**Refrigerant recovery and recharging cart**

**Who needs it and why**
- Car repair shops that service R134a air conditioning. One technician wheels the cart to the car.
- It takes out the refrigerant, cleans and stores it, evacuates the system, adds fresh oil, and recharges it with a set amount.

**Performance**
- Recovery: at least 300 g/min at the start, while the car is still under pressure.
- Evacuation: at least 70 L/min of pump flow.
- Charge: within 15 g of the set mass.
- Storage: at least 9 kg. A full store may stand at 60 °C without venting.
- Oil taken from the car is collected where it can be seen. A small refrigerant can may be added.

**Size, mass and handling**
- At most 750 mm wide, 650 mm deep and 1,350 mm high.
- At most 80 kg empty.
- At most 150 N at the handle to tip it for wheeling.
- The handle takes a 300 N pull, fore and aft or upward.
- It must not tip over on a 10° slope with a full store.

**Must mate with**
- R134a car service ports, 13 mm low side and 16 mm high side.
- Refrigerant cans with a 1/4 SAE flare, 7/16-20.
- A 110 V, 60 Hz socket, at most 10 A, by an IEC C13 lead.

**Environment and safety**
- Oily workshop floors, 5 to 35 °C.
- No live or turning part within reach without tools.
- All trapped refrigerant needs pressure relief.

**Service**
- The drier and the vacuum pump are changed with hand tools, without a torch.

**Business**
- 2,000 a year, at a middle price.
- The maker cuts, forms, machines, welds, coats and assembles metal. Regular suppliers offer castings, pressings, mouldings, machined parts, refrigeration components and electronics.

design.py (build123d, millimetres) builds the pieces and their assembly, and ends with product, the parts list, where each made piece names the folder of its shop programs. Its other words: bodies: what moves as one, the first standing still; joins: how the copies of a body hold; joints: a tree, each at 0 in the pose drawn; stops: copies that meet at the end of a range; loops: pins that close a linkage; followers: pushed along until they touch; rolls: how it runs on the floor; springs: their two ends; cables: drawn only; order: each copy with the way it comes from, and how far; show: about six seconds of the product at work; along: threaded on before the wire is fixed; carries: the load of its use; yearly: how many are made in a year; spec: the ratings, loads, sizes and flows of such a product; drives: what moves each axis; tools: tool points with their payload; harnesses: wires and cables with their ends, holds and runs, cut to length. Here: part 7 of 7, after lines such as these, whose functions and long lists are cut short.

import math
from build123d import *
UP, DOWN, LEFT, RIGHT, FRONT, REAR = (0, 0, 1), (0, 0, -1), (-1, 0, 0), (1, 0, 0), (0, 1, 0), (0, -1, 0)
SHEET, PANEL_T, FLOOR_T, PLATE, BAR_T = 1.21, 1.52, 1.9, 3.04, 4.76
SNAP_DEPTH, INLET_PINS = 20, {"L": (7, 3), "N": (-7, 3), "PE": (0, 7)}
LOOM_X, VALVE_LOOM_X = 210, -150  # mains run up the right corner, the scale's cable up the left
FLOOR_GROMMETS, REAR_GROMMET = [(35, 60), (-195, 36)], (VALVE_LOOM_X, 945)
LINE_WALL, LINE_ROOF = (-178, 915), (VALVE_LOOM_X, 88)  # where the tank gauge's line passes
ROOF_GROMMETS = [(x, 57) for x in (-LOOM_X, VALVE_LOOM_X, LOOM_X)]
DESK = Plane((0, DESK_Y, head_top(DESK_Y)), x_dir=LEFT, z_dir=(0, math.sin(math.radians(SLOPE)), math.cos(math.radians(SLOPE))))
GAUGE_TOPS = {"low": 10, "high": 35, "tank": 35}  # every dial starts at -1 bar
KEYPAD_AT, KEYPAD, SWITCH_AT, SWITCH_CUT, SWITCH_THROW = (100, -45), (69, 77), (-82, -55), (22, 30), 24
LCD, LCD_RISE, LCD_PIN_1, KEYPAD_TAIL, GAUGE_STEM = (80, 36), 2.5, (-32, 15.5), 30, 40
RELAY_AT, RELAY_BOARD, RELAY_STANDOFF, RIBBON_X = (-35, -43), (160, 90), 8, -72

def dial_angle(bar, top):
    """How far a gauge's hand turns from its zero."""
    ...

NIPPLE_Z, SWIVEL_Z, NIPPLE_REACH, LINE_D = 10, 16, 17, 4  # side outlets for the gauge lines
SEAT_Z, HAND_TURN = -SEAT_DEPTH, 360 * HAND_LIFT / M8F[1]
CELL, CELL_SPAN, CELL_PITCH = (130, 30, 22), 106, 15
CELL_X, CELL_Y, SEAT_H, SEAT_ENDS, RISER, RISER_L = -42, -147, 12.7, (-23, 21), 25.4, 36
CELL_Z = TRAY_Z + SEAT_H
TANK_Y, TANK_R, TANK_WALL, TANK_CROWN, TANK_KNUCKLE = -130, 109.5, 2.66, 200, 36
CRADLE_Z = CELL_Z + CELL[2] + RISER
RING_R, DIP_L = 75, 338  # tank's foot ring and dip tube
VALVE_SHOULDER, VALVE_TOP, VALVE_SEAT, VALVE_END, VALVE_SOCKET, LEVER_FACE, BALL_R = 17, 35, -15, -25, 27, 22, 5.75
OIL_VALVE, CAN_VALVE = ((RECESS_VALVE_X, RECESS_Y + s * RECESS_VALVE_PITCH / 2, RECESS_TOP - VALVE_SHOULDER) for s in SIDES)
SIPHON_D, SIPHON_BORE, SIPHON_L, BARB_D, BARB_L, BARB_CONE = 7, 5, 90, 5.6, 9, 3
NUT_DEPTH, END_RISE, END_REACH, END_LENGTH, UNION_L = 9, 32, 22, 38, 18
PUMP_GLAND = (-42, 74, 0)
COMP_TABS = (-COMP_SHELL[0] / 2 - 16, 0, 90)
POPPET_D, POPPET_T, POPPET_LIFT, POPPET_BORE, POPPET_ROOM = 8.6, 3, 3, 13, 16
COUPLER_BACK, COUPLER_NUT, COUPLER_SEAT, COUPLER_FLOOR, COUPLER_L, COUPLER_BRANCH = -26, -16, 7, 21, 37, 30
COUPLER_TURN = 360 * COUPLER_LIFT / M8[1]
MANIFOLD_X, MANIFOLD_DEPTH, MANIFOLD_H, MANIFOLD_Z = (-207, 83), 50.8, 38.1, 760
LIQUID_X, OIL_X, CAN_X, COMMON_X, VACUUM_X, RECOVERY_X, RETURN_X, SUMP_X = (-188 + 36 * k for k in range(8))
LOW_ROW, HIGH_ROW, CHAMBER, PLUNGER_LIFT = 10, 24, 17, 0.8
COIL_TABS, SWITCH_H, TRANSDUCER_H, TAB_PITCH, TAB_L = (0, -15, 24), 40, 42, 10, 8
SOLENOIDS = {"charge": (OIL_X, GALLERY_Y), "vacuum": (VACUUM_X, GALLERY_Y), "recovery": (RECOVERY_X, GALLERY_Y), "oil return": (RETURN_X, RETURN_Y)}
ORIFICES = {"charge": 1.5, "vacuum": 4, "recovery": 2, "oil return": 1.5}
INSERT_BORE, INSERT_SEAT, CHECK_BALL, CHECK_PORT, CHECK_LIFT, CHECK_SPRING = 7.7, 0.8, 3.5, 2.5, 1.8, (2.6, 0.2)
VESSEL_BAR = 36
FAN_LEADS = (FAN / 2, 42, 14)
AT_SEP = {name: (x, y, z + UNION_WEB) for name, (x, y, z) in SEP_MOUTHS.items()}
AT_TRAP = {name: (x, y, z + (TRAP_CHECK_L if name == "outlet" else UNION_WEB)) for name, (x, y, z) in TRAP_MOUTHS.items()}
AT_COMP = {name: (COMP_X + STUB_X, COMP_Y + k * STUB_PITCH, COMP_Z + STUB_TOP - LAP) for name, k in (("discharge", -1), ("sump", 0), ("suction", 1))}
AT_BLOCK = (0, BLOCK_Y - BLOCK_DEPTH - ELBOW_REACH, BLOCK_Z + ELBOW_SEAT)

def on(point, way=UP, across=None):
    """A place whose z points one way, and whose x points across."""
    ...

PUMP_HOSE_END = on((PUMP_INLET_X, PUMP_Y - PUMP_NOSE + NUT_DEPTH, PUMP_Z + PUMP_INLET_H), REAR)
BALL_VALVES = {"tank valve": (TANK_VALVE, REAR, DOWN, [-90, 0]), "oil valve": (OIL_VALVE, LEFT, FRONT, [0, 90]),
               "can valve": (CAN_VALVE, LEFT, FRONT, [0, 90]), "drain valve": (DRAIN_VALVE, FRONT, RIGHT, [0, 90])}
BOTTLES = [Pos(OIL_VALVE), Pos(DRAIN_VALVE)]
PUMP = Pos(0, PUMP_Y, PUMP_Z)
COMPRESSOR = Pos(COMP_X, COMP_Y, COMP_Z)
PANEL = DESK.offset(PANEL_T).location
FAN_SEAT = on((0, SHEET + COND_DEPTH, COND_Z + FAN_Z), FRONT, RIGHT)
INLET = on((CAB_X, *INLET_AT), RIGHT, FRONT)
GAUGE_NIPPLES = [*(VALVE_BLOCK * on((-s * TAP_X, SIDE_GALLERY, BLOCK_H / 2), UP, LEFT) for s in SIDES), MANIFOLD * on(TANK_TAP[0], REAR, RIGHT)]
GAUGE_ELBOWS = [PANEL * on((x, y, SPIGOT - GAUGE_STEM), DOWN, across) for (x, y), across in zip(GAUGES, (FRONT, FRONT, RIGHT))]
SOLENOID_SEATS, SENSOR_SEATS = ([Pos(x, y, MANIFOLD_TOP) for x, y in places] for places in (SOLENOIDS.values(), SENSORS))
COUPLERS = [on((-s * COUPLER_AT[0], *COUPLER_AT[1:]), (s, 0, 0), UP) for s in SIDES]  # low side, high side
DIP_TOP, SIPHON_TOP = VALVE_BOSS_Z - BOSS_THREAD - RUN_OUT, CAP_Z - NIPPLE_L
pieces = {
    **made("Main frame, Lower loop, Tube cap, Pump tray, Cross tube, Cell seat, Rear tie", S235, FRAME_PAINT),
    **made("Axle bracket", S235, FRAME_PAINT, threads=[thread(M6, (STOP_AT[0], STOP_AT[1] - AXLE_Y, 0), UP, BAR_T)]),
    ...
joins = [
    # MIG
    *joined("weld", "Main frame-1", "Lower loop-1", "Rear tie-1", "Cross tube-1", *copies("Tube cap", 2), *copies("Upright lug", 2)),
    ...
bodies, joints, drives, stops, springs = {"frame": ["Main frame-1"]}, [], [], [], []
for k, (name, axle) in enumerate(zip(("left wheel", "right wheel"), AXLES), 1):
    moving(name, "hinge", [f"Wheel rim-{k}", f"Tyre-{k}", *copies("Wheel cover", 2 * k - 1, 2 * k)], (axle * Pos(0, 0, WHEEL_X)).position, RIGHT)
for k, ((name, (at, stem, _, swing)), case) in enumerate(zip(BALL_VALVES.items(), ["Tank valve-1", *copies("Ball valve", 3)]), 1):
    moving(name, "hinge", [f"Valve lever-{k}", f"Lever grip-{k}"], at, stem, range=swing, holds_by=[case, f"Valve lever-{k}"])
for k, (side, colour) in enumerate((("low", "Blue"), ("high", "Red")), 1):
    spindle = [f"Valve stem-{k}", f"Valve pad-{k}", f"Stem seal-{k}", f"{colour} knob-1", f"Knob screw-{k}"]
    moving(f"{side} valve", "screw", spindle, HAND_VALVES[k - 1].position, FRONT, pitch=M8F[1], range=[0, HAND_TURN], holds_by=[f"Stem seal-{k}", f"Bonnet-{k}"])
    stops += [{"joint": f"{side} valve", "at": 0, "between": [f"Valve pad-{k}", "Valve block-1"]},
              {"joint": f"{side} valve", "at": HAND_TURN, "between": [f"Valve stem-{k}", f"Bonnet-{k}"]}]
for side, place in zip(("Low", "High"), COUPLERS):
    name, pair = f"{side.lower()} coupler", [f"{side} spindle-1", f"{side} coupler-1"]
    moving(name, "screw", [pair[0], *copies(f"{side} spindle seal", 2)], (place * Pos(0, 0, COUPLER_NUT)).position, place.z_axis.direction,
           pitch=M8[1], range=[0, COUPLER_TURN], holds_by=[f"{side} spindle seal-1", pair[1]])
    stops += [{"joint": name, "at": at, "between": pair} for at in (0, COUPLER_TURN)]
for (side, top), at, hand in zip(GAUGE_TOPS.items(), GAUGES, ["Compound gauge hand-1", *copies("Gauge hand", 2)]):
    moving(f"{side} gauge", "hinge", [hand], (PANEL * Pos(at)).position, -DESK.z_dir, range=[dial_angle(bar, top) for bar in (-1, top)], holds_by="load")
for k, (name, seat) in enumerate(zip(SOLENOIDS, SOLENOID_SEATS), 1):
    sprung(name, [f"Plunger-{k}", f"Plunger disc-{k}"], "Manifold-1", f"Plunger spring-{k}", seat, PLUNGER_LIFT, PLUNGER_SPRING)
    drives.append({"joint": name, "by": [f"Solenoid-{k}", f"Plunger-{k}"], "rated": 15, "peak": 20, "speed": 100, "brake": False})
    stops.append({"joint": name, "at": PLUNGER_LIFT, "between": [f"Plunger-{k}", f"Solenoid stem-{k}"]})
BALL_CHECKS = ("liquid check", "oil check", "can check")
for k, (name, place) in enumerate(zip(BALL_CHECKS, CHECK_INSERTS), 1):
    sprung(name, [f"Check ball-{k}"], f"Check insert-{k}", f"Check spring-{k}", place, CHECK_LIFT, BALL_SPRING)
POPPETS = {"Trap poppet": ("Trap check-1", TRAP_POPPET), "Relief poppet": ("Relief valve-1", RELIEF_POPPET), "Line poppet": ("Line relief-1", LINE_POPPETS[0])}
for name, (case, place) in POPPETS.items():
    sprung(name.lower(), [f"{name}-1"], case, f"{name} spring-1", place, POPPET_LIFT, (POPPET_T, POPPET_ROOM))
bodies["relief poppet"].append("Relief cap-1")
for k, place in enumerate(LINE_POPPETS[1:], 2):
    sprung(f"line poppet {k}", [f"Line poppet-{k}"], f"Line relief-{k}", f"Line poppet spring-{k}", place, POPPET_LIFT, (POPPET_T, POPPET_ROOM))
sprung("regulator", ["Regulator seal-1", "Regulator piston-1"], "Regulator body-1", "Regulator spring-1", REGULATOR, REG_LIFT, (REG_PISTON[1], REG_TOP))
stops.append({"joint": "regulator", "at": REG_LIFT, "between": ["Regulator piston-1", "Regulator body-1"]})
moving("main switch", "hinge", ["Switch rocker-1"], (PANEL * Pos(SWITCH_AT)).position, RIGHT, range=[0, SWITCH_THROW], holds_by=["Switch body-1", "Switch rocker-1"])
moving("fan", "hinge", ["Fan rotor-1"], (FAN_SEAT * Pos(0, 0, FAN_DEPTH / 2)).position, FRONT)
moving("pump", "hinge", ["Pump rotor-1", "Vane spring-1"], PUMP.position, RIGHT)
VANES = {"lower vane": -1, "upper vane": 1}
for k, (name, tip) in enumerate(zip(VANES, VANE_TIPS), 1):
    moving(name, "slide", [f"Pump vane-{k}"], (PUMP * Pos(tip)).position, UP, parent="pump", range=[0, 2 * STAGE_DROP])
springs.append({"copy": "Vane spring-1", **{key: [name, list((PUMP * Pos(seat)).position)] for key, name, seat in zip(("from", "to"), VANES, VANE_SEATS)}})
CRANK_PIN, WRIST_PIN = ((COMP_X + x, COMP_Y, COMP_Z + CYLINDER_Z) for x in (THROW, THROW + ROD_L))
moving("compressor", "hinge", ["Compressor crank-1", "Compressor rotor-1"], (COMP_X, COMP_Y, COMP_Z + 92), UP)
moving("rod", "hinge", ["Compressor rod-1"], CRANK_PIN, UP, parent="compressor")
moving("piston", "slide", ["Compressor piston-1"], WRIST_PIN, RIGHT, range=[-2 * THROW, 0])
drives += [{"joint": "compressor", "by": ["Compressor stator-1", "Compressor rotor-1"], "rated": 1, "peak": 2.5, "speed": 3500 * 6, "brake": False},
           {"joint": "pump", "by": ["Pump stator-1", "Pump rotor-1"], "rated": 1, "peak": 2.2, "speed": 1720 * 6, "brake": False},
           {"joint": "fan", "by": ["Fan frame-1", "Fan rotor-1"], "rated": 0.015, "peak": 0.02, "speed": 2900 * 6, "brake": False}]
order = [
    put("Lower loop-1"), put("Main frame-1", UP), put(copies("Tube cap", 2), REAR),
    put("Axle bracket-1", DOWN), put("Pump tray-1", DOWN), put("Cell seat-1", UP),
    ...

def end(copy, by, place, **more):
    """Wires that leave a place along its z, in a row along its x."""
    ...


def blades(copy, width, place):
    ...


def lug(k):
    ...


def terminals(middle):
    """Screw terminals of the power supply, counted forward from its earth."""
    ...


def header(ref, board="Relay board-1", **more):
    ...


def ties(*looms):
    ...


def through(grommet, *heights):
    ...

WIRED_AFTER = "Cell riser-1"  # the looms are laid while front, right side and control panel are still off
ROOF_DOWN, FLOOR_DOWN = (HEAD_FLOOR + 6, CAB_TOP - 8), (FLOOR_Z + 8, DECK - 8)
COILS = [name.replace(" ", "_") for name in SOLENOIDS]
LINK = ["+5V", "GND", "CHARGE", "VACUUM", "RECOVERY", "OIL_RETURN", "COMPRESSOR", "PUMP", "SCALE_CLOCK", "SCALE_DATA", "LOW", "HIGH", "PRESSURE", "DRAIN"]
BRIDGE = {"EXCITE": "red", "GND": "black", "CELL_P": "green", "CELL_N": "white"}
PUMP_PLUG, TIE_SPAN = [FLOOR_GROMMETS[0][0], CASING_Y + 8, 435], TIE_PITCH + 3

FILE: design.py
mains_harness = {
    "name": "Mains", "after": WIRED_AFTER,
    "ends": {
        "inlet": end("Mains inlet-1", "spade 4.8", INLET * on((0, 4, -SNAP_DEPTH - 1), DOWN, RIGHT),
                     pins={name: list((INLET * Pos(x, y, -SNAP_DEPTH - 1)).position) for name, (x, y) in INLET_PINS.items()}),
        "switch": blades("Switch body-1", 6.3, PANEL * Pos(SWITCH_AT) * on((0, -SWITCH_CUT[1] / 4, -SNAP_DEPTH), DOWN, RIGHT)),
        "compressor": blades("Compressor shell-1", 6.3, COMPRESSOR * on(COMP_TABS, UP, FRONT)),
        "fan": end("Fan frame-1", "lead", FAN_SEAT * on(FAN_LEADS, RIGHT, UP), pitch=2.6),
        "pump": {"by": "Mini-Fit 1x3", "at": PUMP_PLUG, "out": UP, "row": RIGHT, "mates": "Pump cord.plug"},
        **{f"j{k}": header(f"J{k}", fitted_in_place=True, keyed=f"{colour} housing") for k, colour in ((3, "red"), (4, "blue"), (5, "yellow"))},
        **{f"earth{k}": lug(k) for k in (1, 2, 3, 4, 6)},
    },
    "holds": {**ties("mains", "motors", "head"), "fork": {"at": [LOOM_X - 8, 20, 490], "along": DOWN}},
    "runs": [
        {"via": ["head1", 220, [185, 52, 1018], *through(ROOF_GROMMETS[2], *ROOF_DOWN), "mains1"], "cover": "ties"},
        ["mains1", TIE_SPAN, "mains2", TIE_SPAN, "mains3", TIE_SPAN, "mains4", 45, "fork"],
        ["head1", 120, [95, 50, 1005], [72, 60, 1025], "switch"],
        ["head1", 75, "head2"], ["head2", 100, [45, -25, 1030], "j3"], ["head2", 90, [42, -12, 1028], "j4"], ["head2", 80, [36, 2, 1024], "j5"],
        ["head1", 100, [180, 32, 1003], [188, 15, 998], "earth4"], ["earth4", 170, [215, -2, 1030], [215, 8, 1060], "earth6"],
        ["fork", 130, [172, 55, 450], "inlet"], ["inlet", 150, [170, 50, 425], [195, 20, 420], "earth1"], ["fork", 85, "earth2"], ["fork", 85, "earth3"],
        ["fork", 100, [160, 54, 495], "motors1", 125, "motors2", 125, "motors3", 170, [-185, 95, 470], "compressor"],
        ["motors1", 80, "fan"], ["motors1", 120, [60, 56, 485], "pump"],
    ],
    "wires": [
        ["L_IN", "inlet.L", "switch.1", "AWG16 black", 7.1], ["N_IN", "inlet.N", "switch.2", "AWG16 white", 7.1],
        ["L_COMPRESSOR", "j3.1", "compressor.1", "AWG18 red", 4.6], ["N", "j3.2", "compressor.2", "AWG18 white", 4.6],
        ["L_COMPRESSOR", "j4.1", "fan.1", "AWG18 black", 0.2], ["N", "j4.2", "fan.2", "AWG18 white", 0.2],
        ["L_PUMP", "j5.1", "pump.1", "AWG18 brown", 2.4], ["N", "j5.2", "pump.2", "AWG18 white", 2.4],
        ["PE", "inlet.PE", "earth1.1", "AWG16 green-yellow"], ["PE", "earth2.1", "compressor.3", "AWG18 green-yellow"],
        ["PE", "earth2.1", "fan.3", "AWG18 green-yellow"], ["PE", "earth3.1", "pump.3", "AWG18 green-yellow"],
        ["PE", "earth3.1", "earth4.1", "AWG16 green-yellow"], ["PE", "earth4.1", "earth6.1", "AWG16 green-yellow"],
    ],
}

pump_cord = {
    "name": "Pump cord", "after": WIRED_AFTER,
    "ends": {"motor": end("Pump motor-1", "lead", PUMP * on(PUMP_GLAND, RIGHT, UP)),
             "plug": {"by": "Mini-Fit 1x3", "at": PUMP_PLUG, "out": DOWN, "row": RIGHT, "mates": "Mains.pump", "fitted_in_place": True}},
    "holds": ties("cord"),
    "runs": [["plug", 45, "cord1", 355, *through(FLOOR_GROMMETS[0], *FLOOR_DOWN), [33, 95, 249], [30, 150, 246], [20, 182, 200], "motor"]],
    "cables": [{"kind": "3x0.75 cable", "from": "plug", "to": "motor",
                "cores": [["L_PUMP", "1", "1", "brown", 2.4], ["N", "2", "2", "blue", 2.4], ["PE", "3", "3", "green-yellow"]]}],
}

valve_harness = {
    "name": "Valves", "after": WIRED_AFTER,
    "ends": {
        **{f"j{k}": header(f"J{k}", fitted_in_place=True) for k in (7, 8, 9)},
        **{name: blades(f"Solenoid-{k}", 4.8, seat * on(COIL_TABS, REAR, RIGHT)) for k, (name, seat) in enumerate(zip(COILS, SOLENOID_SEATS), 1)},
        "high": blades("High pressure switch-1", 4.8, SENSOR_SEATS[0] * Pos(0, 0, SWITCH_H)),
        "low": blades("Low pressure switch-1", 4.8, SENSOR_SEATS[1] * Pos(0, 0, SWITCH_H)),
        "drain": blades("Drain pressure switch-1", 4.8, SENSOR_SEATS[3] * Pos(0, 0, SWITCH_H)),
        "transducer": end("Transducer-1", "lead", SENSOR_SEATS[2] * Pos(0, 0, TRANSDUCER_H), pitch=2),
    },
    "holds": ties("valves"),
    "runs": [
        ["valves1", 125, [-135, -25, 1025], [-100, -10, 1035], "j7"], ["valves1", 75, [-135, -30, 1015], "j8"], ["valves1", 80, [-135, -40, 1015], "j9"],
        {"via": ["valves1", 235, [VALVE_LOOM_X, 38, 1014], *through(ROOF_GROMMETS[1], *ROOF_DOWN), *([VALVE_LOOM_X, y, REAR_GROMMET[1]] for y in (12, -6)),
                 [VALVE_LOOM_X, -18, 928], "valves2"], "cover": "ties"},
        ["valves2", 70, "high"], ["valves2", 65, "low"], ["valves2", 110, [-125, -8, 868], [-92, -14, 866], "transducer"],
        ["valves2", 115, [-156, -40, 858], [-156, -67, 838], "charge"],
        {"via": ["valves2", 148, [-138, -40, 858], [-138, -62, 820], [-138, -60, 790], "valves5"], "cover": "ties"}, ["valves5", 37, "valves3", 53, "valves4"],
        ["valves3", 75, [-52, -69, 803], "vacuum"], ["valves4", 70, [-12, -69, 803], "recovery"], ["valves4", 95, [20, -69, 800], "oil_return"],
        ["valves4", 78, "valves6", 185, [86, -52, 810], [86, -30, 868], "drain"],
    ],
    "wires": [
        *(["+12V", f"j7.{2 * k + 1}", f"{name}.1", "AWG22 red", 0.7] for k, name in enumerate(COILS)),
        *([f"{name.upper()}_COIL", f"j7.{2 * k + 2}", f"{name}.2", f"AWG22 {colour}", 0.7] for k, (name, colour) in enumerate(zip(COILS, ("blue", "grey", "yellow", "brown")))),
        ["+12V", "j8.1", "high.1", "AWG22 red", 0.04], ["HIGH_SWITCH", "j8.2", "high.2", "AWG22 orange", 0.04],
        ["LOW", "j8.3", "low.1", "AWG22 violet", 0.01], ["GND", "j8.4", "low.2", "AWG22 black", 0.01],
        ["DRAIN", "j8.5", "drain.1", "AWG22 white", 0.01], ["GND", "j8.6", "drain.2", "AWG22 black", 0.01],
        ["+5V", "j9.1", "transducer.1", "AWG24 red", 0.01], ["SENSOR", "j9.2", "transducer.2", "AWG24 green"], ["GND", "j9.3", "transducer.3", "AWG24 black", 0.01],
    ],
}

scale_harness = {
    "name": "Scale", "after": WIRED_AFTER,
    "ends": {"j10": header("J10", fitted_in_place=True),
             "cell": end("Load cell-1", "lead", on((CELL_X - CELL[0] / 2 + 5, CELL_Y + CELL[1] / 2, CELL_Z + CELL[2] / 2), FRONT, UP))},
    "holds": ties("scale"),
    "runs": [["j10", 360, [-135, -55, 1055], [-195, 25, 1045], *through(ROOF_GROMMETS[0], *ROOF_DOWN), "scale1"],
             ["scale1", TIE_SPAN, "scale2", TIE_SPAN, "scale3", TIE_SPAN, "scale4", TIE_SPAN, "scale5"],
             ["scale5", 240, *through(FLOOR_GROMMETS[1], *FLOOR_DOWN), [-172, 44, 256], "scale6", 98, "scale7"],
             ["scale7", 295, [14, 34, 272], *through((32, 24), 230, 130), "scale8", 125, "scale9", 115, "cell"]],
    "cables": [{"kind": "4x0.14 screened cable", "d": 3.6, "from": "j10", "to": "cell",
                "cores": [[net, str(k), str(k), colour, 0.015] for k, (net, colour) in enumerate(BRIDGE.items(), 1)]}],
}


def jumper(name, after, a, b, way, **conductors):
    """One run from end a to end b: its free length, and the points that it is led through."""
    return {"name": name, "after": after, "ends": {"a": a, "b": b}, "runs": [["a", *way, "b"]], **conductors}


def ready_made(kind, **more):
    return [{"kind": kind, "from": "a", "to": "b", **more}]


def gauge_line(k, side, way, **more):
    ends = [end(f"Gauge {part}-{k}", "fitting", places[k - 1] * on((0, NIPPLE_REACH, z), FRONT))
            for part, places, z in (("nipple", GAUGE_NIPPLES, NIPPLE_Z), ("elbow", GAUGE_ELBOWS, SWIVEL_Z))]
    return jumper(f"{side} gauge line", WIRED_AFTER, *ends, way, cables=ready_made("polyamide capillary hose", d=LINE_D), **more)


harnesses = [
    mains_harness, pump_cord, valve_harness, scale_harness,
    jumper("Switched mains", WIRED_AFTER, blades("Switch body-1", 6.3, PANEL * Pos(SWITCH_AT) * on((0, SWITCH_CUT[1] / 4, -SNAP_DEPTH), DOWN, RIGHT)),
           header("J1", keyed="white housing"), [160, [78, 20, 1028], [62, -35, 1040], [38, -55, 1042]],
           wires=[["L", "a.1", "b.1", "AWG16 black", 7.1], ["N", "a.2", "b.2", "AWG16 white", 7.1]]),
    jumper("Supply mains", "Relay screw-1", header("J2", keyed="black housing"), terminals(1.5), [110, [45, -68, 1028], [85, -40, 1014]],
           wires=[["L", "a.1", "b.1", "AWG18 black", 0.5], ["N", "a.2", "b.2", "AWG18 white", 0.5]]),
    jumper("Supply earth", "Relay screw-1", lug(5), terminals(0), [45], wires=[["PE", "a.1", "b.1", "AWG18 green-yellow"]]),
    jumper("Side earth", WIRED_AFTER, lug(7), lug(8), [145, [176, 22, 378]], wires=[["PE", "a.1", "b.1", "AWG16 green-yellow"]]),
    jumper("Supply output", "Relay screw-1", terminals(-1.5), header("J6"), [52, "supply1", 135, [42, -86, 1030], [0, -84, 1042]], holds=ties("supply"),
           wires=[["GND", "a.1", "b.2", "AWG20 black", 2.9], ["+12V", "a.2", "b.1", "AWG20 red", 2.9]]),
    jumper("Ribbon", WIRED_AFTER, header("J11", exit=FRONT), header("J1", "Display board-1", exit=list(-DESK.y_dir)),
           [195, [RIBBON_X, -25, 1020], [RIBBON_X, -5, 1050], [RIBBON_X, -30, 1085]],
           cables=ready_made(f"ribbon {len(LINK)}-way", cores=[[net, str(k), str(k), "grey", 0.1] for k, net in enumerate(LINK, 1)])),
    jumper("Keypad tail", "Display screw-1", end("Keypad-1", "lead", PANEL * Pos(KEYPAD_AT) * on((0, KEYPAD_TAIL, 0), DOWN, RIGHT)), header("J2", "Display board-1"),
           [42], cables=ready_made("FFC 8-way 1 pitch", amps=0.001)),
    gauge_line(1, "Low", [195, [44, 20, 1052], [68, -30, 1060]]),
    gauge_line(2, "High", [190, [-48, 40, 1045], [-30, -25, 1060]]),
    gauge_line(3, "Tank", [420, [-174, -54, 885], *([LINE_WALL[0], y, LINE_WALL[1]] for y in (-10, 12)), [-162, 72, 932], *through(LINE_ROOF, *ROOF_DOWN[::-1]),
                           [-122, 74, 1018], "line1", 93, "line2", 170, [85, 85, 999], [125, 100, 1008]], holds=ties("line")),
]

LOW_MOUTH, HIGH_MOUTH = ((coupler * Pos(0, 0, COUPLER_L - 6)).position for coupler in COUPLERS)
DIP_MOUTH = (0, TANK_Y, DIP_TOP - DIP_L + 5)
SIPHON_MOUTH, DRAIN_MOUTH = ((place * Pos(0, 0, z)).position for place, z in zip(BOTTLES, (SIPHON_TOP - SIPHON_L + 5, SIPHON_TOP)))
# Each valve, open and shut
SETTINGS = {**dict.fromkeys(SOLENOIDS, (PLUNGER_LIFT, 0)), **dict.fromkeys(("low valve", "high valve"), (HAND_TURN, 0)),
            **dict.fromkeys(("low coupler", "high coupler"), (COUPLER_TURN, 0)),
            **dict.fromkeys(BALL_CHECKS, (CHECK_LIFT, 0)), **dict.fromkeys(map(str.lower, POPPETS), (POPPET_LIFT, 0)),
            **{name: swing[::-1] for name, (_, _, _, swing) in BALL_VALVES.items()}}
RECOVERING = ("recovery", "trap poppet", "liquid check")


def reads(**bars):
    return {f"{side} gauge": dial_angle(bar, GAUGE_TOPS[side]) for side, bar in bars.items()}


def flow(medium, bar, start, end, valve, *others):
    """A way through valves that are open; the first of them shuts it."""
    rest = {name: SETTINGS[name][0] for name in others}
    return {"of": medium, "bar": bar, "in": list(start), "out": list(end), "bore": ORIFICES.get(valve, 2),
            **{state: {**rest, valve: value} for state, value in zip(("open", "shut"), SETTINGS[valve])}}


product = {
    "name": "Refrigerant recovery and recharging cart",
    "yearly": 2000,
    "pieces": pieces,
    "bodies": bodies,
    "joins": joins,
    "joints": joints,
    "stops": stops,
    "loops": [{"between": ["rod", "piston"], "at": WRIST_PIN, "axis": UP}],
    "followers": [{"joint": name, "between": [f"Pump vane-{k}", "Pump oil case-1"], "toward": way} for k, (name, way) in enumerate(VANES.items(), 1)],
    "springs": springs,
    "rolls": {"along": FRONT, "wheels": [["left wheel", "Tyre-1"], ["right wheel", "Tyre-2"]]},
    "drives": drives,
    "tools": [{"on": "Cradle base-1", "at": [0, TANK_Y, CRADLE_Z + BAR_T], "payload_kg": 10}],

    "carries": [{"on": ["Tank bottom-1"], "newtons": 100}],
    # Supplies: 110 V 60 Hz, 7.1 A, from the fused inlet through the main switch to the relay board and the power supply;
    #   12 V, 2.9 A, from the power supply to the relay board; 5 V, 0.1 A, from there over the ribbon to the display board.
    # Compressor (4.6 A) and fan (0.2 A): first relay, AWG18. Vacuum pump (2.4 A): second relay, 3 x 0.75 mm2. Only one relay is on at a time.
    # Four solenoids (12 V, 0.7 A each): drivers on the relay board, AWG22. High-pressure switch: in series with the first relay's coil.
    # Low-pressure and drain switches (AWG22), transducer (5 V, AWG24) and load cell (screened cable): inputs of the relay board, read over the ribbon.
    # Earth: the inlet on a stud of its own; each motor, the head, the power supply, the control panel and the right panel on further studs;
    #   frame, floor, rear cover, hatch, left and front panel through the serrated washers under their screws.
    "cables": [],
    "harnesses": harnesses,
    "order": order,
    # One service. Wheel the cart to the car and couple it. Recover until the low-pressure switch opens; the high-pressure switch or a full tank
    # on the scale stops it sooner. Return the compressor's oil in pulses, until the oil trap's gas has brought the separator to the drain switch's
    # 0.3 bar, which drives the car's oil out by the drain; the check valve keeps the condenser's charge back.
    # Evacuate, once the transducer reads no pressure. Let the vacuum draw in fresh oil, then a can. Charge until the scale has lost the set mass.
    "show": [
        {"move": {"roll": 250}, "seconds": 0.8},
        {"move": {"main switch": SWITCH_THROW, "low coupler": COUPLER_TURN, "high coupler": COUPLER_TURN, "low valve": HAND_TURN, "high valve": HAND_TURN,
                  **reads(low=6, high=6, tank=7)}, "seconds": 0.7},
        {"move": {name: SETTINGS[name][0] for name in RECOVERING}, "seconds": 0.1},
        {"move": {"compressor": 1080, "fan": 1080, **reads(low=-0.3, high=-0.3, tank=11)}, "seconds": 1, "steady": True},
        {"move": {**dict.fromkeys(RECOVERING, 0), "oil return": PLUNGER_LIFT, "drain valve": 90}, "seconds": 0.3},
        {"move": {"oil return": 0, "drain valve": 0, "vacuum": PLUNGER_LIFT}, "seconds": 0.3},
        {"move": {"pump": 1080, **reads(low=-1, high=-1)}, "seconds": 0.8, "steady": True},
        {"move": {"vacuum": 0, "oil valve": 90, "oil check": CHECK_LIFT}, "seconds": 0.3},
        {"move": {"oil valve": 0, "oil check": 0, "can valve": 90, "can check": CHECK_LIFT}, "seconds": 0.3},
        {"move": {"can valve": 0, "can check": 0}, "seconds": 0.3},
        {"move": {"charge": PLUNGER_LIFT, **reads(low=6, high=6, tank=8)}, "seconds": 0.6},
        {"move": {"charge": 0, "low coupler": 0, "high coupler": 0, "low valve": 0, "high valve": 0, "tank valve": -90}, "seconds": 0.5},
    ],
    "spec": {
        "size": [669, 581, 1207],
        "grams": 63000,
        "volts": 110,
        "watts": 780,
        "mates": [["Service port-1", "7/16-20"], ["Service port-2", "7/16-20"], ["Ball valve-2", "7/16-20"],
                  ["Manifold-1", "G1/8 port", [LIQUID_X, -MANIFOLD_DEPTH, MANIFOLD_Z + HIGH_ROW], REAR]],
        "flows": [flow("R134a", 6, LOW_MOUTH, AT_COMP["suction"], "recovery", "low coupler", "low valve"),
                  flow("R134a", 17.5, AT_COMP["discharge"], DIP_MOUTH, "tank valve", "trap poppet", "liquid check"),
                  flow("oil", 10, AT_TRAP["oil"], AT_COMP["sump"], "oil return"),
                  flow("oil", 1, AT_SEP["drain"], DRAIN_MOUTH, "drain valve"),
                  flow("air", 1, LOW_MOUTH, (PUMP_HOSE_END * Pos(0, 0, NUT_DEPTH / 2)).position, "vacuum", "low coupler", "low valve"),
                  flow("oil", 1, SIPHON_MOUTH, HIGH_MOUTH, "oil valve", "oil check", "high valve", "high coupler"),
                  flow("R134a", 6, Vector(CAN_VALVE) + (0, 0, VALVE_END + 2), LOW_MOUTH, "can valve", "can check", "low valve", "low coupler"),
                  flow("R134a", 8, DIP_MOUTH, HIGH_MOUTH, "charge", "high valve", "high coupler"),
                  flow("R134a", 25, HIGH_MOUTH, AT_BLOCK, "high coupler", "high valve")],
        "loads": [{"in": "Tank top-1", "bar": 30}, {"in": "Oil trap shell-1", "bar": VESSEL_BAR}, {"in": "Separator shell-1", "bar": VESSEL_BAR}],
    },
}
